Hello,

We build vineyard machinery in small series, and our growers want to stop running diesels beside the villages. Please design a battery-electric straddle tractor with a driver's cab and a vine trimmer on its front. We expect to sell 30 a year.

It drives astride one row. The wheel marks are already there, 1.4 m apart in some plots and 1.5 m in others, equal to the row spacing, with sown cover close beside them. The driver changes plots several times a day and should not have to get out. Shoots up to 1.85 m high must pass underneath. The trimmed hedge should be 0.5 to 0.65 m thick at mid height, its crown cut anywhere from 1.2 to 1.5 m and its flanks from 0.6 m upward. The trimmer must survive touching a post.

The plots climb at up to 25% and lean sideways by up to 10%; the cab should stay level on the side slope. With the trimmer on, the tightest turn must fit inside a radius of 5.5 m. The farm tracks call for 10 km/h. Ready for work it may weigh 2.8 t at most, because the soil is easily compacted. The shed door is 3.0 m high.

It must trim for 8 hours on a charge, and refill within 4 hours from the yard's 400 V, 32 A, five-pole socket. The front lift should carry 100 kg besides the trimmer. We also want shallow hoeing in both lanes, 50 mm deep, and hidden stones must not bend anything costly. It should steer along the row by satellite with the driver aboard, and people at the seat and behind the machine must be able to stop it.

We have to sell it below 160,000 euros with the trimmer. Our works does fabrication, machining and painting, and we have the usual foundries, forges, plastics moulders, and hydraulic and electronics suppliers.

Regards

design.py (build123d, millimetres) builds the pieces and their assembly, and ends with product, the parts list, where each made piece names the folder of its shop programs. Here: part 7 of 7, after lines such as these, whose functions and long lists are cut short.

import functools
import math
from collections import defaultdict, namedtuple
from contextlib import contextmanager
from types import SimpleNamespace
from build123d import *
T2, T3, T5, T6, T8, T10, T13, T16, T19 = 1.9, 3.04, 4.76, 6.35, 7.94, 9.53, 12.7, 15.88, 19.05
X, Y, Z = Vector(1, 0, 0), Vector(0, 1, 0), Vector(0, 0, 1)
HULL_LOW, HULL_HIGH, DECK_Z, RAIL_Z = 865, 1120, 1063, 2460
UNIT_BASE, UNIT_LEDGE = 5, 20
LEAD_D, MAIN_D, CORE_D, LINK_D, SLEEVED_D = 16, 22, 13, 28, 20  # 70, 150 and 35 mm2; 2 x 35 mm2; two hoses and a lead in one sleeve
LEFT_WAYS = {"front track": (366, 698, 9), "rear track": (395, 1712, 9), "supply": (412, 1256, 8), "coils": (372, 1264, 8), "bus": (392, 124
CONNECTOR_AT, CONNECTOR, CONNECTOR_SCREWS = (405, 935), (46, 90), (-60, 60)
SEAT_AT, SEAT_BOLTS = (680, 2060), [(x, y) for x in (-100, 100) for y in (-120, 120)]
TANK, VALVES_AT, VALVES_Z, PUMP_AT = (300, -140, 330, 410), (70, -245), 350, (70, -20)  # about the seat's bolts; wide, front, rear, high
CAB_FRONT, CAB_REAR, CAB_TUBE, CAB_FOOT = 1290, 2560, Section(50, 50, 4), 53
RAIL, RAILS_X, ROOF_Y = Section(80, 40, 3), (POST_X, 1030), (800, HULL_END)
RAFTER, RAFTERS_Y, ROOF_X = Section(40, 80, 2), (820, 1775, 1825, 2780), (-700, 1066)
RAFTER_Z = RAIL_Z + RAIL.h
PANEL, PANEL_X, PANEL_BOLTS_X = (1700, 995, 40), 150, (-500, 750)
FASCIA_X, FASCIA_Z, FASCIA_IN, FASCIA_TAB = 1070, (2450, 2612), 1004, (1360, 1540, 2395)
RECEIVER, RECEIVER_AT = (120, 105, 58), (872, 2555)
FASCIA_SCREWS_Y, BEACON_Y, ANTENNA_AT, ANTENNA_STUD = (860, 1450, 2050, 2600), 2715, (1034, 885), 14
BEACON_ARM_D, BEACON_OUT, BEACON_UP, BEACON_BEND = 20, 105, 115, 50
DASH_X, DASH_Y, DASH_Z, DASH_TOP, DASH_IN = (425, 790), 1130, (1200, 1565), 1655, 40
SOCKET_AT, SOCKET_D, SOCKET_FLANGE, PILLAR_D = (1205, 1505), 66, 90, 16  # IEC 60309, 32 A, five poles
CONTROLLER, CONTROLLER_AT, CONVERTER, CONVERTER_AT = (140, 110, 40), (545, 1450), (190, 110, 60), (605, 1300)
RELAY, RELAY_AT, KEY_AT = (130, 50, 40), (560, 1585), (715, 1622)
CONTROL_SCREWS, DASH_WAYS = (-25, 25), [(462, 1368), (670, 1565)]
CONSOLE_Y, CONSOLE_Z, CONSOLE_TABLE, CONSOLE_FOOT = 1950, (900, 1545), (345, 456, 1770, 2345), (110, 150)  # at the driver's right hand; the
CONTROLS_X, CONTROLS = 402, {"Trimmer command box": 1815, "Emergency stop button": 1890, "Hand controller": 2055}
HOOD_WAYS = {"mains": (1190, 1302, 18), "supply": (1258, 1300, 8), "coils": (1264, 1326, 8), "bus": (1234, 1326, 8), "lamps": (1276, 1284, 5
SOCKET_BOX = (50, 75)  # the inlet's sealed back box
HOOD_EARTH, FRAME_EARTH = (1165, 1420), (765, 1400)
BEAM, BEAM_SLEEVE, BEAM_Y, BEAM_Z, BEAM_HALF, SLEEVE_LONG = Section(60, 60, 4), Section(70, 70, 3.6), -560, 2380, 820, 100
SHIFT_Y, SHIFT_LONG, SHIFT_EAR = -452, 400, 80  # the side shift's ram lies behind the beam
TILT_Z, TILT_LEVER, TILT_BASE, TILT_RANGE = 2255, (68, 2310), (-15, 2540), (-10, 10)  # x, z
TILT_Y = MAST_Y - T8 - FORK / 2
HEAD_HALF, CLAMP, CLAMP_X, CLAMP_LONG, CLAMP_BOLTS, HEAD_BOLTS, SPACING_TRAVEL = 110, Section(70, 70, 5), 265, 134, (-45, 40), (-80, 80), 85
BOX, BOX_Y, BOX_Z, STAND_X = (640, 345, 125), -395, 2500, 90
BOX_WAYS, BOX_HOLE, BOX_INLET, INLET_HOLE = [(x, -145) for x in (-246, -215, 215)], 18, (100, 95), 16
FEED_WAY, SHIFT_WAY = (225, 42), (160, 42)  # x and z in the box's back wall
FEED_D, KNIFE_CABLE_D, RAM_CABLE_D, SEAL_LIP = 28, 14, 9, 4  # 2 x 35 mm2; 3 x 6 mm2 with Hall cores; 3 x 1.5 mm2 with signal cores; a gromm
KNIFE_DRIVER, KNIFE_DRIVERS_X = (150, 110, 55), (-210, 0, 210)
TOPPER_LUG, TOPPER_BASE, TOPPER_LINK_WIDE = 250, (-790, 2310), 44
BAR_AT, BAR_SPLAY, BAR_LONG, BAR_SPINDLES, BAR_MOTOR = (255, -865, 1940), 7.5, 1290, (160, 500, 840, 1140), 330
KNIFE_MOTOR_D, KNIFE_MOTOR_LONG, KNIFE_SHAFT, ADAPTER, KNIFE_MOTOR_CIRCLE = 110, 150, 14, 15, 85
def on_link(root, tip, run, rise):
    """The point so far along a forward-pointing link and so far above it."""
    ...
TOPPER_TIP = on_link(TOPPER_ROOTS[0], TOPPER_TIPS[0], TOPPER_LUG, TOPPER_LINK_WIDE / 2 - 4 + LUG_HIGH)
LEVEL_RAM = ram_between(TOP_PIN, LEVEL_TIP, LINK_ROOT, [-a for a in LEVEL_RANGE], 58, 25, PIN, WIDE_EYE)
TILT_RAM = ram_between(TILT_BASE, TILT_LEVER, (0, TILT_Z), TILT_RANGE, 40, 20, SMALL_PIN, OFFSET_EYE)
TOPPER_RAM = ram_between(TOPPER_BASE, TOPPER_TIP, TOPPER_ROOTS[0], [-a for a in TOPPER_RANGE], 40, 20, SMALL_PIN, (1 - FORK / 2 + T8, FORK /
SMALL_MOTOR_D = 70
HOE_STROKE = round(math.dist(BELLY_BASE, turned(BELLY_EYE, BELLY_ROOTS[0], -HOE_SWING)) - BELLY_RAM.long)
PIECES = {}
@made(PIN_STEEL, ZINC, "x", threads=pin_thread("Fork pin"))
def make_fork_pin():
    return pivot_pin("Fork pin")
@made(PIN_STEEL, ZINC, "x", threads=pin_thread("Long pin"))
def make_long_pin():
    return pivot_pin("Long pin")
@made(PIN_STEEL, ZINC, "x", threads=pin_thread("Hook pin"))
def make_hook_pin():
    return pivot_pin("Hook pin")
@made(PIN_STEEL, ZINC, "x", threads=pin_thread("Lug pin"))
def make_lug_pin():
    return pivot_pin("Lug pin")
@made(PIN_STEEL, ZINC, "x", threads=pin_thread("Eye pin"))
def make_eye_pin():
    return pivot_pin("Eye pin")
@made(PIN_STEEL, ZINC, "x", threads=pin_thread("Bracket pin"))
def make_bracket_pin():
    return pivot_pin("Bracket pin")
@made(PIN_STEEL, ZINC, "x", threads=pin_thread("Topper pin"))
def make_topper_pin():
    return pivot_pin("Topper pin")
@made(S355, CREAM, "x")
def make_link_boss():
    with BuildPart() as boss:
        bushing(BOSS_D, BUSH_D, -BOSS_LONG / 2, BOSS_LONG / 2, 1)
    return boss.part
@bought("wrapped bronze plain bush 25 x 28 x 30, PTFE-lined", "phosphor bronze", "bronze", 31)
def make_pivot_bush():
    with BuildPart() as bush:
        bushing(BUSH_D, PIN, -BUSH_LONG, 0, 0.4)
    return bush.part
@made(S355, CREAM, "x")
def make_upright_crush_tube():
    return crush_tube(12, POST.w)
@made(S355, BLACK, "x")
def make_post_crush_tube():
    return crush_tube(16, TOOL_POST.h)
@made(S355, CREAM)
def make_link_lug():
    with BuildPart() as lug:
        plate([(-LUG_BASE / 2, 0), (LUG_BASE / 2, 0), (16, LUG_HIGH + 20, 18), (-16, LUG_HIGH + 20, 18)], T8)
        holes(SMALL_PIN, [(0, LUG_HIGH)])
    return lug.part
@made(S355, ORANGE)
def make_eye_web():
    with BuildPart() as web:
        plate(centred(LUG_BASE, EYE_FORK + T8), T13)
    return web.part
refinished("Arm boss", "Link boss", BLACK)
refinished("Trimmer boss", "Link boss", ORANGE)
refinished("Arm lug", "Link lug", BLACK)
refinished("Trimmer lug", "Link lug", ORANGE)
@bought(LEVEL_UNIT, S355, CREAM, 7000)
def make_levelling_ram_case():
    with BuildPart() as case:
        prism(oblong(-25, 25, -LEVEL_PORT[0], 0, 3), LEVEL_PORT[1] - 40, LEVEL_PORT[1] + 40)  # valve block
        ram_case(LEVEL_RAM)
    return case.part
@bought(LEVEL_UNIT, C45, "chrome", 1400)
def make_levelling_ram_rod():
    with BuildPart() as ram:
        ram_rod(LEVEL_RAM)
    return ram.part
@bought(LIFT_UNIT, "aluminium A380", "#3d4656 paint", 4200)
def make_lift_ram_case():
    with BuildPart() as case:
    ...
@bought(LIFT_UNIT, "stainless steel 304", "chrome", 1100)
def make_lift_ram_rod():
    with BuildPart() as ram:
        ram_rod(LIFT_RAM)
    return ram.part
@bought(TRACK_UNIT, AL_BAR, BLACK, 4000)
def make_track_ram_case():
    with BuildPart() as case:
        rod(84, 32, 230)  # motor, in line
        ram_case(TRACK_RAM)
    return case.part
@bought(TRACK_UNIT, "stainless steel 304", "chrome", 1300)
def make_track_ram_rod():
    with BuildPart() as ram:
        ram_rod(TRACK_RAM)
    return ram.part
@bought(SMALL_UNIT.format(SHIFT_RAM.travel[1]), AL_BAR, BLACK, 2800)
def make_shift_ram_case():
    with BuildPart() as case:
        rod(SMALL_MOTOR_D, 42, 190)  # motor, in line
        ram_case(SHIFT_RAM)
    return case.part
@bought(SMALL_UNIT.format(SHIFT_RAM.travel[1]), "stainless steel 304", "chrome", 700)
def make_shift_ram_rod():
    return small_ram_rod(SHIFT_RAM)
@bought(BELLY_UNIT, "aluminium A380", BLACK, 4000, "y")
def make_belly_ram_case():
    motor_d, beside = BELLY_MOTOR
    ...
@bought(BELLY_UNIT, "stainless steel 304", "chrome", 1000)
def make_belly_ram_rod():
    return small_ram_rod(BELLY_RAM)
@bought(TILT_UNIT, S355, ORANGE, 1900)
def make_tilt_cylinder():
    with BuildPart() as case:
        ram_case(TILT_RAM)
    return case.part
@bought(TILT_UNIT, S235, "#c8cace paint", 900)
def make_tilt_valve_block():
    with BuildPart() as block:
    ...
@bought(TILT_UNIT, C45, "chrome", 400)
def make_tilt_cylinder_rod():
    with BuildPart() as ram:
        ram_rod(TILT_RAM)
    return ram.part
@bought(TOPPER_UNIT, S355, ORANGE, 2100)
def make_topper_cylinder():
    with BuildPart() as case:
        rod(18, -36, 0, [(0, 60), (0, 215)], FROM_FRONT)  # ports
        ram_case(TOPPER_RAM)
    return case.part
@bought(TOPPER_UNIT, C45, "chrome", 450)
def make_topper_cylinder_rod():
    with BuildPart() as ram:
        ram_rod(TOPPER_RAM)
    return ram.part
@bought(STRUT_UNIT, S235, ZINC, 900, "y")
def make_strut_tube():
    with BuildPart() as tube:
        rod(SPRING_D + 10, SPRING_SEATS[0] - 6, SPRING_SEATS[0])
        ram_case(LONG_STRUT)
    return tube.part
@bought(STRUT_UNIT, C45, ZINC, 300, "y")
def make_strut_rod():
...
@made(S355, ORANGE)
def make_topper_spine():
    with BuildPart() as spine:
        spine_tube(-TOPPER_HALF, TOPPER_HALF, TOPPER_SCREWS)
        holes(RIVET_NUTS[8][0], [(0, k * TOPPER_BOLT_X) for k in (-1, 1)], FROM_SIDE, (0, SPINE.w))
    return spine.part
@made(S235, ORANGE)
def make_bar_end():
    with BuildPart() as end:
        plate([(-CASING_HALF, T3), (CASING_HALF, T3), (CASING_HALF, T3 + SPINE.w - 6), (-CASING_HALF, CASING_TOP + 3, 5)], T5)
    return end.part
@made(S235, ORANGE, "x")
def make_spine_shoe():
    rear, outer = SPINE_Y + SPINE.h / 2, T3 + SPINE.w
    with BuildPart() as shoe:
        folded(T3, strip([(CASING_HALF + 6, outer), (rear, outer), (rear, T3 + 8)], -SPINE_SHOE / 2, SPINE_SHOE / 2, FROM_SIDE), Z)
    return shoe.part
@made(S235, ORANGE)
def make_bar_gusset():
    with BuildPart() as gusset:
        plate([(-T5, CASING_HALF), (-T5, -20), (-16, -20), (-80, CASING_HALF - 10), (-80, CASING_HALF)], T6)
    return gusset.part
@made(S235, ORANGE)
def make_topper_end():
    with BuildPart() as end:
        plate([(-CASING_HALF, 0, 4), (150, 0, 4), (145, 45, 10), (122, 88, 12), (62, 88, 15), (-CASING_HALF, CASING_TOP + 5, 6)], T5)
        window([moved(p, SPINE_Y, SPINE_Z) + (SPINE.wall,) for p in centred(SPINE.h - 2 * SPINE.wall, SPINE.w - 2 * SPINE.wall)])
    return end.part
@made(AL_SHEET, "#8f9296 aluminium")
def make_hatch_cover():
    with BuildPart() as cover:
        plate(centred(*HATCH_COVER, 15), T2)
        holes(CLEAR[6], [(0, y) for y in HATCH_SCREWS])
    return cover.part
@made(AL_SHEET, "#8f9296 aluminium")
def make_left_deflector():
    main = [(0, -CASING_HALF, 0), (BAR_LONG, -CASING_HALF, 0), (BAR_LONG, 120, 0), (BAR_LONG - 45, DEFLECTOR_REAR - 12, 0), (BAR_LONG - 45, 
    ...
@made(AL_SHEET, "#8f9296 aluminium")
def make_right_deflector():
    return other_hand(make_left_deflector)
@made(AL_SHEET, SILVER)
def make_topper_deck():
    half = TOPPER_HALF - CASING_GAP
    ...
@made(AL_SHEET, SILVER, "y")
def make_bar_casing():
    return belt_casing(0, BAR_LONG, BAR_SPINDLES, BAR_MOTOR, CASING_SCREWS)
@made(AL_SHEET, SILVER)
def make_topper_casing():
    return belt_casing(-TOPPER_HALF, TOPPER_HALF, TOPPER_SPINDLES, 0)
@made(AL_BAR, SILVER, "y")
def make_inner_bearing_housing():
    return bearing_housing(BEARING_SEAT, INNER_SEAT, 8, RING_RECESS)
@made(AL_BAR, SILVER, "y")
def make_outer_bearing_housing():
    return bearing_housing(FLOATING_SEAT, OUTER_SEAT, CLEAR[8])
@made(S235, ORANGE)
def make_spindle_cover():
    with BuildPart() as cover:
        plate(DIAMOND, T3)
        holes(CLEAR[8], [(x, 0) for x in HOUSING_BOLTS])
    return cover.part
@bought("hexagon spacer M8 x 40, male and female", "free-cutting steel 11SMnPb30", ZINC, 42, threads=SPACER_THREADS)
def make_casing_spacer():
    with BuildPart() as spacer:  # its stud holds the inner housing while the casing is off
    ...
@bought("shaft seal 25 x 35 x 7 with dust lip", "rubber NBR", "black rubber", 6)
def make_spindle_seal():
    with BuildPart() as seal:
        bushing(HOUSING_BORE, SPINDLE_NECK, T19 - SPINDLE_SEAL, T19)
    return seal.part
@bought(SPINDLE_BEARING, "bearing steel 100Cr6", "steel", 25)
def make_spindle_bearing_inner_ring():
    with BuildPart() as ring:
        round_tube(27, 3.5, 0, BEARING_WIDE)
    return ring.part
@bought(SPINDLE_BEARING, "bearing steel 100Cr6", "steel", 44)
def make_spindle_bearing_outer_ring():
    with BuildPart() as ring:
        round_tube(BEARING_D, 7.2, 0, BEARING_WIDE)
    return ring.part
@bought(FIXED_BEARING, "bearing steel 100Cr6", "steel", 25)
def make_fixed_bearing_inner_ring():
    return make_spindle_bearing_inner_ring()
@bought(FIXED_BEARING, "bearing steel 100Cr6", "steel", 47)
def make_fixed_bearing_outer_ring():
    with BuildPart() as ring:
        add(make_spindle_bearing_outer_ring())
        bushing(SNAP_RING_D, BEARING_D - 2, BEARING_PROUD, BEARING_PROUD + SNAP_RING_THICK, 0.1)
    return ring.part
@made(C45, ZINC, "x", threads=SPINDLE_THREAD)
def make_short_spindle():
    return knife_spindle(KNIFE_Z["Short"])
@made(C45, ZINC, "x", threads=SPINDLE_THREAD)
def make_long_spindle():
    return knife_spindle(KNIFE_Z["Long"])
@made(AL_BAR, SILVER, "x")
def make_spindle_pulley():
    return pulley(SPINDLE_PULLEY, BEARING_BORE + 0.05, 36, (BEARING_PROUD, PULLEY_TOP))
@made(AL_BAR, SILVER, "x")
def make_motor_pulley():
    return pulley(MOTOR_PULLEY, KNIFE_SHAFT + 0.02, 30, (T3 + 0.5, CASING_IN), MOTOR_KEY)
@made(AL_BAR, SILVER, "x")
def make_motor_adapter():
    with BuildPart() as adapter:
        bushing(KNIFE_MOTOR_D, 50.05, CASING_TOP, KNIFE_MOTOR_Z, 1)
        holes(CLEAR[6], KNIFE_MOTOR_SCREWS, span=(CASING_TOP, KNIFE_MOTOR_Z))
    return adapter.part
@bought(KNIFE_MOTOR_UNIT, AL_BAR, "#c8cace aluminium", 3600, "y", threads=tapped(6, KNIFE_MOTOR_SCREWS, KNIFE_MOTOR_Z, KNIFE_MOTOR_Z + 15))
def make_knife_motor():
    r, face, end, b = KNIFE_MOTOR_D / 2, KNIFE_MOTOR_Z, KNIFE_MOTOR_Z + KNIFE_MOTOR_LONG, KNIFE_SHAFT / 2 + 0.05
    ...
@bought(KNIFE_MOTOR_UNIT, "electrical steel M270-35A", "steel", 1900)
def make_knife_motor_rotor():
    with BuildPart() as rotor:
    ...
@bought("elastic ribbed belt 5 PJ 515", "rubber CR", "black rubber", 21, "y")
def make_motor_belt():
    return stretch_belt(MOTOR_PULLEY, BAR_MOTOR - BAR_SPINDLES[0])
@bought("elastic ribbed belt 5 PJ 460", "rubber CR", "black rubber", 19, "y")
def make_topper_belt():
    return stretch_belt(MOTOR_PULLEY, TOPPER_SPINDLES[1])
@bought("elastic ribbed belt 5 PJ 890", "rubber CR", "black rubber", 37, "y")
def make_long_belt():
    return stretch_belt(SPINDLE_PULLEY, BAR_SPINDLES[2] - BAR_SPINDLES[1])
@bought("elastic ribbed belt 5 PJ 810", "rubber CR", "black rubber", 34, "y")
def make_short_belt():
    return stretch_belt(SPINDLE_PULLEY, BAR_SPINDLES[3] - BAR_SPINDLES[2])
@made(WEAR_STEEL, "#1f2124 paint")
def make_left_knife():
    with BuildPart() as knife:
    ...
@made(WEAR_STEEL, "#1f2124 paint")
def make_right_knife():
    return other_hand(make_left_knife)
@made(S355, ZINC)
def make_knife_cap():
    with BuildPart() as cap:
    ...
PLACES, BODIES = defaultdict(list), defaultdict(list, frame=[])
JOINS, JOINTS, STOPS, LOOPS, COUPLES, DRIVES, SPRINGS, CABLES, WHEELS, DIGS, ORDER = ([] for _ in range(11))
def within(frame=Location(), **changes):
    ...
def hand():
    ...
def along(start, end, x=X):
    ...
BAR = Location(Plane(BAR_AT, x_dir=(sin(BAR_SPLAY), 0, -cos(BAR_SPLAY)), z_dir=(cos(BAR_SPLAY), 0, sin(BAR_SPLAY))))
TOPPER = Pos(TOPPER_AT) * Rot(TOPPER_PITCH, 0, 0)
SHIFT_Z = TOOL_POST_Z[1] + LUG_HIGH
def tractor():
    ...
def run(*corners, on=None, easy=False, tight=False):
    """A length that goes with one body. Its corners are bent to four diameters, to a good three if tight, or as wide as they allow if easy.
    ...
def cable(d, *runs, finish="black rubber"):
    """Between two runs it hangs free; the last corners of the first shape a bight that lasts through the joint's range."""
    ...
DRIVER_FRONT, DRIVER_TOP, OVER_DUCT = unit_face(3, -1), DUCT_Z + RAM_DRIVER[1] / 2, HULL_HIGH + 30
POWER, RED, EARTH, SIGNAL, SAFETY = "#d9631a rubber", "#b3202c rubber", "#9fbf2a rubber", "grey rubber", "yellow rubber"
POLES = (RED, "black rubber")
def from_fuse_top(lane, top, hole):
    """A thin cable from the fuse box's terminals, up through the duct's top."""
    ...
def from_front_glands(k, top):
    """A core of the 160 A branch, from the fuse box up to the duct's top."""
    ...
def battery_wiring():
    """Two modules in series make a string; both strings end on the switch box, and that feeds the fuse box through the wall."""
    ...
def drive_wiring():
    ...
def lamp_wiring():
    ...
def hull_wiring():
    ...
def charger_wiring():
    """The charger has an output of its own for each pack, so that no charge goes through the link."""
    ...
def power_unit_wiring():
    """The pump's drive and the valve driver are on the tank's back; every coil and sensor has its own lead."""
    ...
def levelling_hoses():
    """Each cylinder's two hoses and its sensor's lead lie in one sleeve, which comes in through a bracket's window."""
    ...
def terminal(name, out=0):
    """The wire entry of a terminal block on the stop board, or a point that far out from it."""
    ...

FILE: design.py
def dash_wiring():
    (low_x, low_z), (high_x, high_z), inside = *DASH_WAYS, CAB_FRONT + 30
    top, foot = (CONTROLLER_AT[1] + k * CONTROLLER[1] / 2 for k in (1, -1))
    converter_top = CONVERTER_AT[1] + CONVERTER[1] / 2
    relay_in, relay_out = (RELAY_AT[0] + k * (RELAY[0] / 2 - UNIT_LEDGE) for k in (-1, 1))

    def rising(name, lane, foot, bend, *onward, finish):
        (x, y, d), (hood_y, hood_z, _) = LEFT_WAYS[name], HOOD_WAYS[name]
        cable(d, run(*from_fuse_top(lane, foot, (x, y)), (bend, hood_y, foot + 60), (bend, hood_y, hood_z), *onward, tight=True), finish=finish)

    rising("supply", 412, 1180, 390, (CONVERTER_AT[0] - CONVERTER[0] / 2 + UNIT_LEDGE, *HOOD_WAYS["supply"][:2]), finish=POWER)
    rising("coils", 372, 1170, 372, (484, 1264, 1326), (484, 1250, 1400), (484, 1264, RELAY_AT[1]), (relay_in, 1264, RELAY_AT[1]), finish=SAFETY)
    rising("bus", 392, 1150, 385, (490, 1234, 1326), (508, 1250, 1362), (540, 1258, 1366), (540, 1258, foot), finish=SIGNAL)
    rising("lamps", 402, 1160, 398, (455, *HOOD_WAYS["lamps"][:2]), (490, 1210, 1284), (520, 1208, 1400), (590, 1220, 1530), terminal("lamps", 35), terminal("lamps"), finish="black rubber")
    cable(6, run((*terminal("supply")[:2], converter_top), terminal("supply")), finish=RED)
    cable(5, run(terminal("controller"), terminal("controller", 18), (585, 1272, top + 18), (585, 1272, top)), finish=RED)
    cable(5, run(terminal("bus"), terminal("bus", 45), (690, 1240, top + 40), (570, 1255, top + 40), (570, 1255, top)), finish=SIGNAL)
    cable(5, run(terminal("relay"), terminal("relay", 28), (630, 1272, top + 35), (625, 1272, RELAY_AT[1] - 12), (relay_out, 1272, RELAY_AT[1] - 12)), finish=SAFETY)
    cable(5, run(terminal("enable"), terminal("enable", 25), (625, 1258, foot + 15), (622, 1258, RELAY_AT[1]), (relay_out, 1258, RELAY_AT[1])), finish=SAFETY)
    x, (y, z) = DASH_X[1] - 15, SOCKET_AT
    cable(4, run((730, y, z + SOCKET_BOX[0] / 2), (730, y, RELAY_AT[1]), (590, y, RELAY_AT[1]), (590, CAB_FRONT - RELAY[2], RELAY_AT[1])), finish=SAFETY)  # plug present
    cable(4, run((x, y - 6, z - SOCKET_D / 2), (x, y - 6, z - 52), (x + 8, HOOD_EARTH[0], z - 65), (x + 8, HOOD_EARTH[0], HOOD_EARTH[1] + 5)), finish=EARTH)
    cable(4, run((x, y + 6, z - SOCKET_D / 2), (x, y + 6, z - 52), (FRAME_EARTH[0], CAB_FRONT - 4, z - 75), (FRAME_EARTH[0], CAB_FRONT - 4, FRAME_EARTH[1] + 5)), finish=EARTH)
    cable(5, run((KEY_AT[0], inside, KEY_AT[1] - 25), (KEY_AT[0], inside, high_z + 8), (high_x + 9, inside, high_z + 6), (high_x + 9, 1205 + 25, high_z + 6), (655, 1228, 1400), (655, 1245, converter_top + 20), (655, 1245, converter_top)), finish=RED)
    ends = {"Emergency stop button": [(high_x - 4, 1264, high_z + 10), (640, 1264, RELAY_AT[1] + 12), (relay_out, 1264, RELAY_AT[1] + 12)],
            "Trimmer command box": [(high_x - 10, 1246, high_z), (555, 1240, top + 48), (555, 1262, top + 25), (555, 1262, top)],
            "Hand controller": [(high_x, 1236, high_z - 10), (540, 1232, top + 45), (540, 1262, top + 25), (540, 1262, top)]}
    for k, (name, y) in enumerate(CONTROLS.items()):  # down the console's post, along the duct and up the cab's front
        lane, (x, _, z) = 372 - 8 * k, ends[name][0]
        cable(6, run((CONTROLS_X, y, CONSOLE_Z[1] + T5), (CONTROLS_X, y, 1490), (lane, min(y, 2010), 1440), (lane, 1900, 1380), (lane, 1900, 1135), (lane, 1368 - 8 * k, 1135), (lane, 1368 - 8 * k, z), (x, inside + 24 - 8 * k, z), *ends[name]),
              finish=SAFETY if "stop" in name else SIGNAL)
    through = lambda u, v, y: ((low_x + u, y, low_z + v), (low_x + u, inside - 8, low_z + v))
    down = lambda x, y: ((x + 100, y, 2480), (x + 70, y, 2430), (x, y, 2400), (x, y, 1450))
    cable(5, run(terminal("seat"), (700, 1250, 1385), *through(0, -11, 1222), (low_x, inside - 8, OVER_DUCT), (low_x, 1760, OVER_DUCT), (600, 1840, 1110), (600, SEAT_AT[1] - 165, 1110)))
    beacon = (FASCIA_X + T2 + T5 + BEACON_OUT, BEACON_Y + 20, RAIL_Z + RAIL.h / 2 + BEACON_UP)
    cable(5, run(beacon, (beacon[0], 2760, beacon[2]), (1140, 2750, 2435), (975, 2740, 2435), (975, 2660, 2480), (975, 1316, 2480), *down(358, 1316), *through(-8, 0, 1214)[::-1], (720, 1240, 1375), terminal("beacon", 25), terminal("beacon")))
    (y, z), x = RECEIVER_AT, FASCIA_X + T2 + RECEIVER[2] / 2
    cable(4, run((ANTENNA_AT[0] + 27, ANTENNA_AT[1], 2628), (x, ANTENNA_AT[1], 2628), (x, ANTENNA_AT[1], z + RECEIVER[1] / 2)))
    cable(5, run((x, y, z - RECEIVER[1] / 2), (x, y, 2435), (975, y, 2435), (975, y + 80, 2480), (975, 1306, 2480), *down(365, 1306), *through(0, 10, 1268)[::-1], (510, 1268, low_z + 6), (510, 1268, foot)), finish=SIGNAL)
    for k, y in enumerate((1600, 2000)):
        cable(6, run((700 - 20 * k, y, RAFTER_Z + RAFTER.h + PANEL[2] - 7), (700 - 20 * k, y, 2480), (700 - 20 * k, 1326 + 8 * k, 2480), *down(374, 1326 + 8 * k), *through(9, 4 - 8 * k, 1240 - 8 * k)[::-1],
                     (590 + 15 * k, 1240, 1378), (590 + 15 * k, 1240, converter_top)))


def trimmer_wiring():
    mast, drivers_z, inlet = "side shift", BOX_Z + 45, (BOX_Y + BOX_INLET[0], BOX_Z + BOX_INLET[1])
    back, drivers_back = BOX_Y + BOX[1] / 2, BOX_Y + KNIFE_DRIVER[1] / 2
    for k, finish in enumerate(POLES):
        cable(CORE_D, run(*from_front_glands(k, HULL_HIGH - 35), tight=True), finish=finish)
    x, z = FEED_WAY[0], BOX_Z + FEED_WAY[1]
    cable(FEED_D, run((*CONNECTOR_AT, HULL_HIGH + 95), (*CONNECTOR_AT, 1375), (290, 760, 1375), (215, 600, 1280), (212, 430, 1280), (212, 340, 1400), easy=True),
          run(*[(x - 10, *on_link(ARM_ROOTS[1], ARM_TIPS[1], far, 55)) for far in (250, 520)], on="left lower arm"),
          run((x - 10, back + 110, 2200), (x, back + 110, z), (x, drivers_back, z), on=mast))
    cable(12, run((CONNECTOR_AT[0], CONNECTOR_AT[1] - CONNECTOR[1] / 2, 1190), (CONNECTOR_AT[0], 860, 1190), (452, 740, 1185), (448, 540, 1200), (448, 440, 1290), (448, 385, 1450), (448, 360, 1610), (446, 190, 1760), (440, -40, 1930), easy=True),
          run((405, -225, 2340), (405, *inlet), (200, *inlet), (90, inlet[0] + 35, BOX_Z + 45), (20, inlet[0] + 35, BOX_Z + 35), (20, drivers_back, BOX_Z + 35), on=mast))
    x, z = SHIFT_WAY[0], BOX_Z + SHIFT_WAY[1]
    cable(RAM_CABLE_D, run((x, drivers_back, z), (x, back + 45, z), (x, back + 45, 2440), on=mast), run((x - 40, -300, SHIFT_Z), (x - 40, SHIFT_Y + SMALL_MOTOR_D / 2, SHIFT_Z), on="left hook"))
    half = KNIFE_DRIVER[0] / 2 - UNIT_LEDGE
    for first, second in zip(KNIFE_DRIVERS_X, KNIFE_DRIVERS_X[1:]):
        cable(20, run((first + half, BOX_Y + 25, drivers_z - 15), (second - half, BOX_Y + 25, drivers_z - 15), on=mast), finish=POWER)
    face, way_y = BOX_Y - KNIFE_DRIVER[1] / 2, BOX_Y + BOX_WAYS[0][1]
    out_of_box = lambda x, low=2452: ((x, way_y, drivers_z), (x, way_y, low), (x, -640, low))
    gland = KNIFE_MOTOR_Z + KNIFE_MOTOR_LONG + 16
    for side_sign in (1, -1):
        with within(side=side_sign):
            x = BOX_WAYS[2][0]
            with within(BAR):
                down_bar = run((-70, 40, 85), (60, 50, 76), (130, 90, 76), (410, 90, 76), (445, 65, 170), (455, 10, 280), (BAR_MOTOR + 32, 0, 280), (BAR_MOTOR + 32, 0, gland), on=f"{hand()} bar", easy=True)
            cable(KNIFE_CABLE_D, run((x, face, drivers_z), *out_of_box(x), (x + 115, -690, 2440), (x + 135, -655, 2330), (x + 85, -605, 2232), (x + 80, -675, 2232), on=mast, easy=True),
                  run((CLAMP_X + 30, -705, 2232), (CLAMP_X + 30, -790, 2232), (CLAMP_X + 95, -815, 2170), on=f"{hand()} spacing", easy=True), down_bar)
    motor = TOPPER * Pos(32, 0, gland)
    cable(KNIFE_CABLE_D, run((0, face, drivers_z), (0, -505, drivers_z), (-130, -505, drivers_z + 55), (BOX_WAYS[0][0], way_y, drivers_z + 55), *out_of_box(BOX_WAYS[0][0], 2440)[1:],
                             (BOX_WAYS[0][0], -690, 2330), on=mast),
          run((-130, -735, 2250), (-65, -790, 2270), (-65, -850, 2270), on="head"),
          run((-62, -1190, 2165), (-40, -1290, 2135), (10, -1300, 2040), (15, -1350, 1870), (32, -1420, 1835), (motor * Pos(0, 0, 55)).position, motor.position, on="topper", easy=True))
    tilt = along((TILT_BASE[0], TILT_Y, TILT_BASE[1]), (TILT_LEVER[0], TILT_Y, TILT_LEVER[1]), Y)
    height = along((0, *TOPPER_BASE), (0, *TOPPER_TIP))
    for k in range(4):  # two hoses to each cylinder
        pair, second = divmod(k, 2)
        with within(side=-1, body="track"):
            port = (SEAT_AT[0] + VALVES_AT[0] - 80, SEAT_AT[1] + VALVES_AT[1] - 35 + 70 * second, DECK_Z + VALVES_Z + 100 + 60 * pair)
            x, z = 468 + 14 * second, HULL_HIGH + 20 + 14 * pair
            along_hull = run(port, (x, *port[1:]), (x, 1400, z + 70), (x, 1150, z), (x, 900, z), (x - 60, 830, z + 40), (x - 172, 760, z + 45), (x - 172, 540, z + 65), (x - 255, 370, z + 110), (x - 255, 280, z + 230), easy=True)
            along_arm = run(*[(x - 255, *on_link(ARM_ROOTS[1], ARM_TIPS[1], far, 14 * pair)) for far in (250, 400)], (x - 255, -240 + 10 * pair, 1790 + 12 * pair), on="right lower arm", easy=True)
        x = -207 + 30 * pair - 15 * second
        under_beam = ((x, -430, 2240), (x, -500, 2300), (x, -655, 2310), (x, -655, 2480))
        if pair:
            with within(tilt):
                last = run((-47, 12 - 24 * second, 0), (-47, 12 - 24 * second, 32), on="tilt mount")
            loop_over = run(*under_beam, (x, -650 - 15 * second, 2745 - 50 * second), (-25 - 25 * second, -680, 2745 - 50 * second), (-25 - 25 * second, -690, 2690 - 50 * second), on=mast, easy=True)
        else:
            with within(height):
                last = run((-40, 85, 215 - 155 * second - 70), (0, 85, 215 - 155 * second), (0, 36, 215 - 155 * second), on="topper height mount")
            loop_over = run(*under_beam, (x, -630 - 25 * second, 2900 - 60 * second), (-95, -610 - 20 * second, 2900 - 60 * second), (-125, -640 - 16 * second, 2620), (-75, -715 - 14 * second, 2480), on=mast, easy=True)
        cable(13, along_hull, along_arm, loop_over, last)


def wiring():
    for side_sign, body in ((1, "frame"), (-1, "track")):
        with within(side=side_sign, body=body):
            battery_wiring()
            drive_wiring()
            lamp_wiring()
    hull_wiring()
    charger_wiring()
    with within(side=-1, body="track"):
        power_unit_wiring()
    levelling_hoses()
    dash_wiring()
    trimmer_wiring()

def copies(name):
    shape = PIECES[name].make()
    return [shape.moved(place) for place in PLACES[name]]


def both(joint_name, value):
    return {joint_name.format(side): value for side in ("left", "right")}


def cutting(turns):
    """The edges lead, and the side knives cut upward at the front, when the motors turn backward about their axes."""
    return {**both("{} bar motor", -360 * turns), "topper motor": -360 * turns}


if __name__ == "__main__":
    tractor()
    wiring()
    assembly = Compound(children=[
        *copies("Hull inner wall"),  # Hull inner wall
        *copies("Clinch nut M6"),  # Clinch nut M6
        *copies("Wall doubler"),  # Wall doubler
        *copies("Hull floor"),  # Hull floor
        *copies("Belly pad"),  # Belly pad
        *copies("Hull front"),  # Hull front
        *copies("Lid sill"),  # Lid sill
        *copies("Left battery bulkhead"),  # Left battery bulkhead
        *copies("Well bulkhead"),  # Well bulkhead
        *copies("Hull outer wall"),  # Hull outer wall
        *copies("Belly bearer"),  # Belly bearer
        *copies("Hull brow"),  # Hull brow
        *copies("Hull tail"),  # Hull tail
        *copies("Rear deck"),  # Rear deck
        *copies("Cab anchor"),  # Cab anchor
        *copies("Left duct top"),  # Left duct top
        *copies("Left duct bottom"),  # Left duct bottom
        *copies("Duct end"),  # Duct end
        *copies("Grommet 11x5 for 7"),  # Grommet 11x5 for 7
        *copies("Grommet 36x5 for 22"),  # Grommet 36x5 for 22
        *copies("Grommet 14x5 for 10"),  # Grommet 14x5 for 10
        *copies("Grommet 32x3 for 28"),  # Grommet 32x3 for 28
        *copies("Grommet 13x3 for 9"),  # Grommet 13x3 for 9
        *copies("Grommet 10x3 for 6"),  # Grommet 10x3 for 6
        *copies("Grommet 12x3 for 8"),  # Grommet 12x3 for 8
        *copies("Grommet 9x3 for 5"),  # Grommet 9x3 for 5
        *copies("Grommet 26x3 for 14"),  # Grommet 26x3 for 14
        *copies("Cable cleat"),  # Cable cleat
        *copies("Button screw M5x12"),  # Button screw M5x12
        *copies("Grommet 30x3 for 18"),  # Grommet 30x3 for 18
        *copies("Button screw M6x10, thread lock"),  # Button screw M6x10, thread lock
        *copies("Bolt M8x20"),  # Bolt M8x20
        *copies("Lock nut M8"),  # Lock nut M8
        *copies("Button screw M6x12"),  # Button screw M6x12
        *copies("Lock nut M6"),  # Lock nut M6
        *copies("Duct fan"),  # Duct fan
        *copies("Button screw M6x12, thread lock"),  # Button screw M6x12, thread lock
        *copies("Emergency stop button"),  # Emergency stop button
        *copies("Tail lamp"),  # Tail lamp
        *copies("Switch box"),  # Switch box
        *copies("Button screw M6x16"),  # Button screw M6x16
        *copies("Ladder head"),  # Ladder head
        *copies("Ladder stile"),  # Ladder stile
        *copies("Ladder step"),  # Ladder step
        *copies("Bolt M10x30"),  # Bolt M10x30
        *copies("Lock nut M10"),  # Lock nut M10
        *copies("Link guard"),  # Link guard
        *copies("Trimmer connector"),  # Trimmer connector
        *copies("Console foot"),  # Console foot
        *copies("Console post"),  # Console post
        *copies("Console table"),  # Console table
        *copies("Trimmer command box"),  # Trimmer command box
        *copies("Hand controller"),  # Hand controller
        *copies("Bolt M8x25"),  # Bolt M8x25
        *copies("Seat suspension"),  # Seat suspension
        *copies("Seat"),  # Seat
        *copies("Bolt M8x16, thread lock"),  # Bolt M8x16, thread lock
        *copies("Hanger flange"),  # Hanger flange
        *copies("Belly hanger"),  # Belly hanger
        *copies("Belly ear"),  # Belly ear
        *copies("Arm lug"),  # Arm lug
        *copies("Bolt M12x30, thread lock"),  # Bolt M12x30, thread lock
        *copies("Belly ram case"),  # Belly ram case
        *copies("Belly ram rod"),  # Belly ram rod
        *copies("Lug pin"),  # Lug pin
        *copies("Lock nut M12"),  # Lock nut M12
        *copies("Belly link"),  # Belly link
        *copies("Arm boss"),  # Arm boss
        *copies("Pivot bush"),  # Pivot bush
        *copies("Fork pin"),  # Fork pin
        *copies("Lock nut M20"),  # Lock nut M20
        *copies("Belly bar"),  # Belly bar
        *copies("Belly cross bar"),  # Belly cross bar
        *copies("Belly post"),  # Belly post
        *copies("Stem cheek"),  # Stem cheek
        *copies("Hoe stem"),  # Hoe stem
        *copies("Hoe shoe"),  # Hoe shoe
        *copies("Bolt M16x55"),  # Bolt M16x55
        *copies("Lock nut M16"),  # Lock nut M16
        *copies("Shear bolt M6x40"),  # Shear bolt M6x40
        *copies("Left hoe blade"),  # Left hoe blade
        *copies("Bolt M10x25"),  # Bolt M10x25
        *copies("Weeding tine"),  # Weeding tine
        *copies("Bolt M8x80"),  # Bolt M8x80
        *copies("Inverter"),  # Inverter
        *copies("Button screw M6x16, thread lock"),  # Button screw M6x16, thread lock
        *copies("Fuse box"),  # Fuse box
        *copies("Ram driver"),  # Ram driver
        *copies("Duct cover"),  # Duct cover
        *copies("Front post foot"),  # Front post foot
        *copies("Front post head"),  # Front post head
        *copies("Post fin"),  # Post fin
        *copies("Post cheek"),  # Post cheek
        *copies("Arm web"),  # Arm web
        *copies("Arm cheek"),  # Arm cheek
        *copies("Post pad"),  # Post pad
        *copies("Post cap"),  # Post cap
        *copies("Upright crush tube"),  # Upright crush tube
        *copies("Arch plate"),  # Arch plate
        *copies("Arch tube"),  # Arch tube
        *copies("Link lug"),  # Link lug
        *copies("Rivet nut M8"),  # Rivet nut M8
        *copies("Bolt M8x12, thread lock"),  # Bolt M8x12, thread lock
        *copies("Nose floor"),  # Nose floor
        *copies("Head tube"),  # Head tube
        *copies("Head tube gusset"),  # Head tube gusset
        *copies("Head tube shroud"),  # Head tube shroud
        *copies("Nose shell"),  # Nose shell
        *copies("Nose back"),  # Nose back
        *copies("Tower gusset"),  # Tower gusset
        *copies("Nose frame"),  # Nose frame
        *copies("Inner tower plate"),  # Inner tower plate
        *copies("Outer tower plate"),  # Outer tower plate
        *copies("Tower face"),  # Tower face
        *copies("Kingpin bearing cup"),  # Kingpin bearing cup
        *copies("Kingpin bearing cone"),  # Kingpin bearing cone
        *copies("Kingpin seal"),  # Kingpin seal
        *copies("Grommet 20x8 for 9"),  # Grommet 20x8 for 9
        *copies("Button screw M5x16"),  # Button screw M5x16
        *copies("Steering gearbox"),  # Steering gearbox
        *copies("Steering sector"),  # Steering sector
        *copies("Steering encoder"),  # Steering encoder
        *copies("Bolt M10x30, thread lock"),  # Bolt M10x30, thread lock
        *copies("Knuckle yoke"),  # Knuckle yoke
        *copies("Knuckle shelf"),  # Knuckle shelf
        *copies("Kingpin"),  # Kingpin
        *copies("Knuckle skirt"),  # Knuckle skirt
        *copies("Hub plate"),  # Hub plate
        *copies("Kingpin key"),  # Kingpin key
        *copies("Kingpin washer"),  # Kingpin washer
        *copies("Lock nut M24"),  # Lock nut M24
        *copies("Nose cover"),  # Nose cover
        *copies("Reducer housing"),  # Reducer housing
        *copies("Reducer hub"),  # Reducer hub
        *copies("Sun pinion"),  # Sun pinion
        *copies("Wheel motor stator"),  # Wheel motor stator
        *copies("Wheel motor rotor"),  # Wheel motor rotor
        *copies("Wheel brake"),  # Wheel brake
        *copies("Wheel encoder"),  # Wheel encoder
        *copies("Hub bearing"),  # Hub bearing
        *copies("Hub seal"),  # Hub seal
        *copies("Drive guard"),  # Drive guard
        *copies("Tyre"),  # Tyre
        *copies("Rim"),  # Rim
        *copies("Wheel disc"),  # Wheel disc
        *copies("Washer M16"),  # Washer M16
        *copies("Bolt M16x30, thread lock"),  # Bolt M16x30, thread lock
        *copies("Washer M12"),  # Washer M12
        *copies("Cap screw M12x35, thread lock"),  # Cap screw M12x35, thread lock
        *copies("Levelling link"),  # Levelling link
        *copies("Link boss"),  # Link boss
        *copies("Front bracket"),  # Front bracket
        *copies("Ram ear web"),  # Ram ear web
        *copies("Ram ear"),  # Ram ear
        *copies("Bolt M12x120"),  # Bolt M12x120
        *copies("Levelling ram case"),  # Levelling ram case
        *copies("Levelling ram rod"),  # Levelling ram rod
        *copies("Rear post"),  # Rear post
        *copies("Leg web"),  # Leg web
        *copies("Leg plate"),  # Leg plate
        *copies("Leg face"),  # Leg face
        *copies("Rear bracket"),  # Rear bracket
        *copies("Track ram case"),  # Track ram case
        *copies("Track ram rod"),  # Track ram rod
        *copies("Arch wiper"),  # Arch wiper
        *copies("Guide bush"),  # Guide bush
        *copies("Set screw M5x12, thread lock"),  # Set screw M5x12, thread lock
        *copies("Right battery bulkhead"),  # Right battery bulkhead
        *copies("Right duct top"),  # Right duct top
        *copies("Right duct bottom"),  # Right duct bottom
        *copies("Grommet 22x3 for 13"),  # Grommet 22x3 for 13
        *copies("Oil tank"),  # Oil tank
        *copies("Pump motor"),  # Pump motor
        *copies("Valve stand"),  # Valve stand
        *copies("Valve bank"),  # Valve bank
        *copies("Levelling valves"),  # Levelling valves
        *copies("Pump drive"),  # Pump drive
        *copies("Valve driver"),  # Valve driver
        *copies("Charger"),  # Charger
        *copies("Right hoe blade"),  # Right hoe blade
        *copies("Sleeve plate"),  # Sleeve plate
        *copies("Arch sleeve"),  # Arch sleeve
        *copies("Button screw M5x10, thread lock"),  # Button screw M5x10, thread lock
        *copies("Pad dowel"),  # Pad dowel
        *copies("Battery module"),  # Battery module
        *copies("Battery lid"),  # Battery lid
        *copies("Grommet 11x3 for 7"),  # Grommet 11x3 for 7
        *copies("Lamp housing"),  # Lamp housing
        *copies("Headlamp lens"),  # Headlamp lens
        *copies("Indicator lens"),  # Indicator lens
        *copies("Inner roof rail"),  # Inner roof rail
        *copies("Outer roof rail"),  # Outer roof rail
        *copies("Rafter"),  # Rafter
        *copies("Cab front"),  # Cab front
        *copies("Cab back"),  # Cab back
        *copies("Cab post"),  # Cab post
        *copies("Cab brace"),  # Cab brace
        *copies("Cab foot"),  # Cab foot
        *copies("Cab shoe"),  # Cab shoe
        *copies("Rear cab foot"),  # Rear cab foot
        *copies("Rail plug"),  # Rail plug
        *copies("Rivet nut M6"),  # Rivet nut M6
        *copies("Grommet 40x3 for 5, 5, 5, 6, 6"),  # Grommet 40x3 for 5, 5, 5, 6, 6
        *copies("Grommet 40x3 for 5, 6, 6, 6"),  # Grommet 40x3 for 5, 6, 6, 6
        *copies("Board standoff"),  # Board standoff
        *copies("Stop board"),  # Stop board
        *copies("Button screw M3x6, thread lock"),  # Button screw M3x6, thread lock
        *copies("Vehicle controller"),  # Vehicle controller
        *copies("Converter"),  # Converter
        *copies("Safety relay"),  # Safety relay
        *copies("Key switch"),  # Key switch
        *copies("Hood gasket"),  # Hood gasket
        *copies("Dash pillar"),  # Dash pillar
        *copies("Earth washer"),  # Earth washer
        *copies("Dash hood"),  # Dash hood
        *copies("Charging inlet"),  # Charging inlet
        *copies("Cap screw M12x16, thread lock"),  # Cap screw M12x16, thread lock
        *copies("Windscreen"),  # Windscreen
        *copies("Screen washer"),  # Screen washer
        *copies("Side screen"),  # Side screen
        *copies("Solar panel"),  # Solar panel
        *copies("Cap screw M8x12, thread lock"),  # Cap screw M8x12, thread lock
        *copies("Canopy fascia"),  # Canopy fascia
        *copies("Antenna"),  # Antenna
        *copies("Satellite receiver"),  # Satellite receiver
        *copies("Beacon foot"),  # Beacon foot
        *copies("Beacon arm"),  # Beacon arm
        *copies("Beacon base"),  # Beacon base
        *copies("Beacon lens"),  # Beacon lens
        *copies("Mirror"),  # Mirror
        *copies("Lower lift arm"),  # Lower lift arm
        *copies("Arm plate"),  # Arm plate
        *copies("Upper lift arm"),  # Upper lift arm
        *copies("Long pin"),  # Long pin
        *copies("Hook plate"),  # Hook plate
        *copies("Hook heel"),  # Hook heel
        *copies("Hook web"),  # Hook web
        *copies("Hook rib"),  # Hook rib
        *copies("Lift ram case"),  # Lift ram case
        *copies("Lift ram rod"),  # Lift ram rod
        *copies("Mast sleeve"),  # Mast sleeve
        *copies("Mast"),  # Mast
        *copies("Mast rib"),  # Mast rib
        *copies("Mast bridge"),  # Mast bridge
        *copies("Eye web"),  # Eye web
        *copies("Trimmer lug"),  # Trimmer lug
        *copies("Shift ear"),  # Shift ear
        *copies("Box stand"),  # Box stand
        *copies("Box shelf"),  # Box shelf
        *copies("Weld nut"),  # Weld nut
        *copies("Cross beam"),  # Cross beam
        *copies("Bolt M12x25"),  # Bolt M12x25
        *copies("Jam nut M12"),  # Jam nut M12
        *copies("Shift ram case"),  # Shift ram case
        *copies("Shift ram rod"),  # Shift ram rod
        *copies("Beam collar"),  # Beam collar
        *copies("Bolt M12x60"),  # Bolt M12x60
        *copies("Tool post"),  # Tool post
        *copies("Post crush tube"),  # Post crush tube
        *copies("Tool post arm"),  # Tool post arm
        *copies("Post sleeve"),  # Post sleeve
        *copies("Post plug"),  # Post plug
        *copies("Post liner"),  # Post liner
        *copies("Button screw M6x8, thread lock"),  # Button screw M6x8, thread lock
        *copies("Grease nipple"),  # Grease nipple
        *copies("Bolt M12x30"),  # Bolt M12x30
        *copies("Beam plug"),  # Beam plug
        *copies("Head sleeve"),  # Head sleeve
        *copies("Head stub"),  # Head stub
        *copies("Head lever"),  # Head lever
        *copies("Trimmer boss"),  # Trimmer boss
        *copies("Head bracket"),  # Head bracket
        *copies("Spacing screw lug"),  # Spacing screw lug
        *copies("Width bar"),  # Width bar
        *copies("Tilt cylinder"),  # Tilt cylinder
        *copies("Tilt cylinder rod"),  # Tilt cylinder rod
        *copies("Tilt valve block"),  # Tilt valve block
        *copies("Eye pin"),  # Eye pin
        *copies("Bar clamp"),  # Bar clamp
        *copies("Clamp crest"),  # Clamp crest
        *copies("Spacing nut lug"),  # Spacing nut lug
        *copies("Inner hanger"),  # Inner hanger
        *copies("Outer hanger"),  # Outer hanger
        *copies("Swing stop"),  # Swing stop
        *copies("Clamp liner"),  # Clamp liner
        *copies("Bar spine"),  # Bar spine
        *copies("Bar end"),  # Bar end
        *copies("Bar gusset"),  # Bar gusset
        *copies("Spine shoe"),  # Spine shoe
        *copies("Spine plug"),  # Spine plug
        *copies("Strut tube"),  # Strut tube
        *copies("Strut rod"),  # Strut rod
        *copies("Breakaway spring"),  # Breakaway spring
        *copies("Left deflector"),  # Left deflector
        *copies("Button screw M8x16, thread lock"),  # Button screw M8x16, thread lock
        *copies("Inner bearing housing"),  # Inner bearing housing
        *copies("Fixed bearing outer ring"),  # Fixed bearing outer ring
        *copies("Fixed bearing inner ring"),  # Fixed bearing inner ring
        *copies("Spindle seal"),  # Spindle seal
        *copies("Long spindle"),  # Long spindle
        *copies("Casing spacer"),  # Casing spacer
        *copies("Spindle pulley"),  # Spindle pulley
        *copies("Set screw M5x8, thread lock"),  # Set screw M5x8, thread lock
        *copies("Short spindle"),  # Short spindle
        *copies("Bar casing"),  # Bar casing
        *copies("Motor adapter"),  # Motor adapter
        *copies("Knife motor"),  # Knife motor
        *copies("Knife motor rotor"),  # Knife motor rotor
        *copies("Button screw M6x30, thread lock"),  # Button screw M6x30, thread lock
        *copies("Motor pulley"),  # Motor pulley
        *copies("Motor belt"),  # Motor belt
        *copies("Long belt"),  # Long belt
        *copies("Short belt"),  # Short belt
        *copies("Hatch cover"),  # Hatch cover
        *copies("Spindle bearing outer ring"),  # Spindle bearing outer ring
        *copies("Spindle bearing inner ring"),  # Spindle bearing inner ring
        *copies("Spindle nut, thread lock"),  # Spindle nut, thread lock
        *copies("Outer bearing housing"),  # Outer bearing housing
        *copies("Spindle cover"),  # Spindle cover
        *copies("Bolt M8x40, thread lock"),  # Bolt M8x40, thread lock
        *copies("Left knife"),  # Left knife
        *copies("Knife cap"),  # Knife cap
        *copies("Bolt M8x20, thread lock"),  # Bolt M8x20, thread lock
        *copies("Spacing nut"),  # Spacing nut
        *copies("Spacing screw"),  # Spacing screw
        *copies("Cap screw M5x20, thread lock"),  # Cap screw M5x20, thread lock
        *copies("Right deflector"),  # Right deflector
        *copies("Right knife"),  # Right knife
        *copies("Topper link web"),  # Topper link web
        *copies("Lower topper link"),  # Lower topper link
        *copies("Topper pin"),  # Topper pin
        *copies("Upper topper link"),  # Upper topper link
        *copies("Topper cylinder"),  # Topper cylinder
        *copies("Topper cylinder rod"),  # Topper cylinder rod
        *copies("Bracket pin"),  # Bracket pin
        *copies("Topper spine"),  # Topper spine
        *copies("Topper end"),  # Topper end
        *copies("Topper post"),  # Topper post
        *copies("Topper ear"),  # Topper ear
        *copies("Bolt M8x50, thread lock"),  # Bolt M8x50, thread lock
        *copies("Topper deck"),  # Topper deck
        *copies("Topper casing"),  # Topper casing
        *copies("Topper belt"),  # Topper belt
        *copies("Control box"),  # Control box
        *copies("Grommet 18x3 for 14"),  # Grommet 18x3 for 14
        *copies("Grommet 16x3 for 12"),  # Grommet 16x3 for 12
        *copies("Knife driver"),  # Knife driver
        *copies("Control box lid"),  # Control box lid
        *copies("Lid gasket"),  # Lid gasket
        *copies("Cable comb"),  # Cable comb
        *copies("Hook keeper"),  # Hook keeper
        *copies("Bolt M12x35"),  # Bolt M12x35
        *copies("Hook pin"),  # Hook pin
        *copies("Clamping lever"),  # Clamping lever
    ])
    product = {
        "name": "Electric vineyard straddle tractor with vine trimmer",
        "yearly": 30,
        "pieces": {name: PIECES[name].entry for name in PLACES},
        "bodies": dict(BODIES),
        "joins": JOINS,  # welds are MAG fillets
        "joints": JOINTS,
        "stops": STOPS,
        "loops": LOOPS,
        "couples": COUPLES,
        "springs": SPRINGS,
        "drives": DRIVES,
        "tools": [{"on": "Cross beam-1", "at": [0, BEAM_Y, BEAM_Z], "payload_kg": 100}],  # what the lift bears beside the trimmer
        "rolls": {"along": [0, -1, 0], "wheels": WHEELS},
        # 51.2 V, each side: two strings of two modules (95 mm2, 250 A fuses) -> switch box (isolator, two contactors in series) -> 150 mm2 -> fuse box ->
        #   two inverters (70 mm2, 250 A fuses; 200 A from the battery) -> wheel motor (three cores of 50 mm2), and a lead to its brake and encoder;
        #   ram driver (10 mm2, 63 A fuse; 20 A an axis) -> steering, lift and belly rams, on the left both track rams, each with its brake and encoder, and two duct fans;
        #   link over the front arch (35 mm2, 160 A fuses at both ends), with earth, CAN, 12 V, stop channels, coil and lamp lines; it only evens out the packs in work;
        #   left: DIN connector (35 mm2, 160 A fuse; 120 A, and 240 A for 2 s) -> three knife drivers (60 A fuses) -> knife motors (6 mm2) with their Hall sensors, and the side shift's ram;
        #     CAN and the quick-stop line go in a thin cable of their own;
        #   right: pump drive (35 mm2, 160 A fuse; 120 A at 25 L/min and 10 MPa) -> pump motor (three cores of 50 mm2, and its sensor's lead). It turns only as fast as the open valves
        #     ask, 9 L/min and 45 A for all six cylinders, and stands while they hold, so no oil is throttled away.
        # The controller holds each side to 400 A, and 600 A for 10 s.
        # 400 V, 32 A: charging inlet -> charger; its earth also goes to a stud on the hood and one on the cab. Each of the charger's two outputs (58 V, 140 A, 35 mm2) goes to one switch box's
        #   charging input (200 A fuse, own contactor), ahead of the main contactors; the charger wakes both battery managements, which set its currents over CAN.
        #   The main contactors stay open and the key off, so link, inverters, knives and pump are dead. Solar panels -> converter's regulator.
        # The converter is fed ahead of the left contactors (2.5 mm2, 15 A fuse) and started by the key switch, so 12 V stays on after a stop.
        # 12 V, 20 A: converter -> stop board (fuse; 7 A) -> headlamps, beacon, safety relay, and controller (receiver, hand controller, trimmer command box, indicators, tail and brake lamps);
        #   converter -> link (15 A fuse) -> valve driver, with CAN and the quick-stop line -> two coils for each of the six cylinders (2 A, six at a time), the four levelling sensors,
        #   the pressure sensor, and the pump drive's CAN and quick stop.
        # The three stop buttons lie in series on both channels of the safety relay. The stop board takes the relay's enable away without the controller's heartbeat, or the seat switch
        # in manual and satellite work alike, and so does the inlet's switch while a plug is in. In every case the relay gives inverters, knife drivers, pump drive and valve driver the quick stop at once, so that
        # wheels and knives are braked into the battery; after 1.5 s it drops both contactors of each side, whose feedback it checks, and the spring brakes close at a standstill.
        # The controller releases the front brakes while it steers, and holds the lock to 15 degrees while the knives turn, so that a bar that swings back cannot cut a tyre.
        "cables": CABLES,
        "order": ORDER,
        "show": [
            {"move": {"roll": 700, "track": 160, "side shift": 80, "left lift": 90, "topper height": TOPPER_RAM.travel[0] * 0.7, **cutting(2)}, "seconds": 1.3},
            {"move": {"roll": 1400, "tilt": TILT_RAM.travel[1] * 0.6, **both("{} belly lift", HOE_STROKE), **cutting(6)}, "seconds": 1.3, "steady": True},
            {"move": {"roll": 2000, "tilt": 0, **both("front {} levelling", LEVEL_RAM.travel[0] * 0.9), **both("rear {} levelling", LEVEL_RAM.travel[0] * 0.9), **cutting(10)}, "seconds": 1.1, "steady": True},
            {"move": {"roll": 2400, **both("front {} levelling", -12), **both("rear {} levelling", 0), **both("{} belly lift", 0), "left lift": 0, "topper height": 0,
                      "front left steering": 35, "front right steering": -35, **cutting(12)}, "seconds": 1.2},
            {"move": {"roll": 3000, "track": 0, "side shift": 0, **both("front {} steering", 0), **both("front {} levelling", 0)}, "seconds": 1.1},
        ],
        "digs": DIGS,
        "carries": [{"on": ["Seat-1"], "newtons": 1200}, {"on": ["Ladder step-1"], "newtons": 1200}],
        "spec": {"grams": 2500000, "volts": 51.2, "watts": 5750, "run_hours": 8},
    }
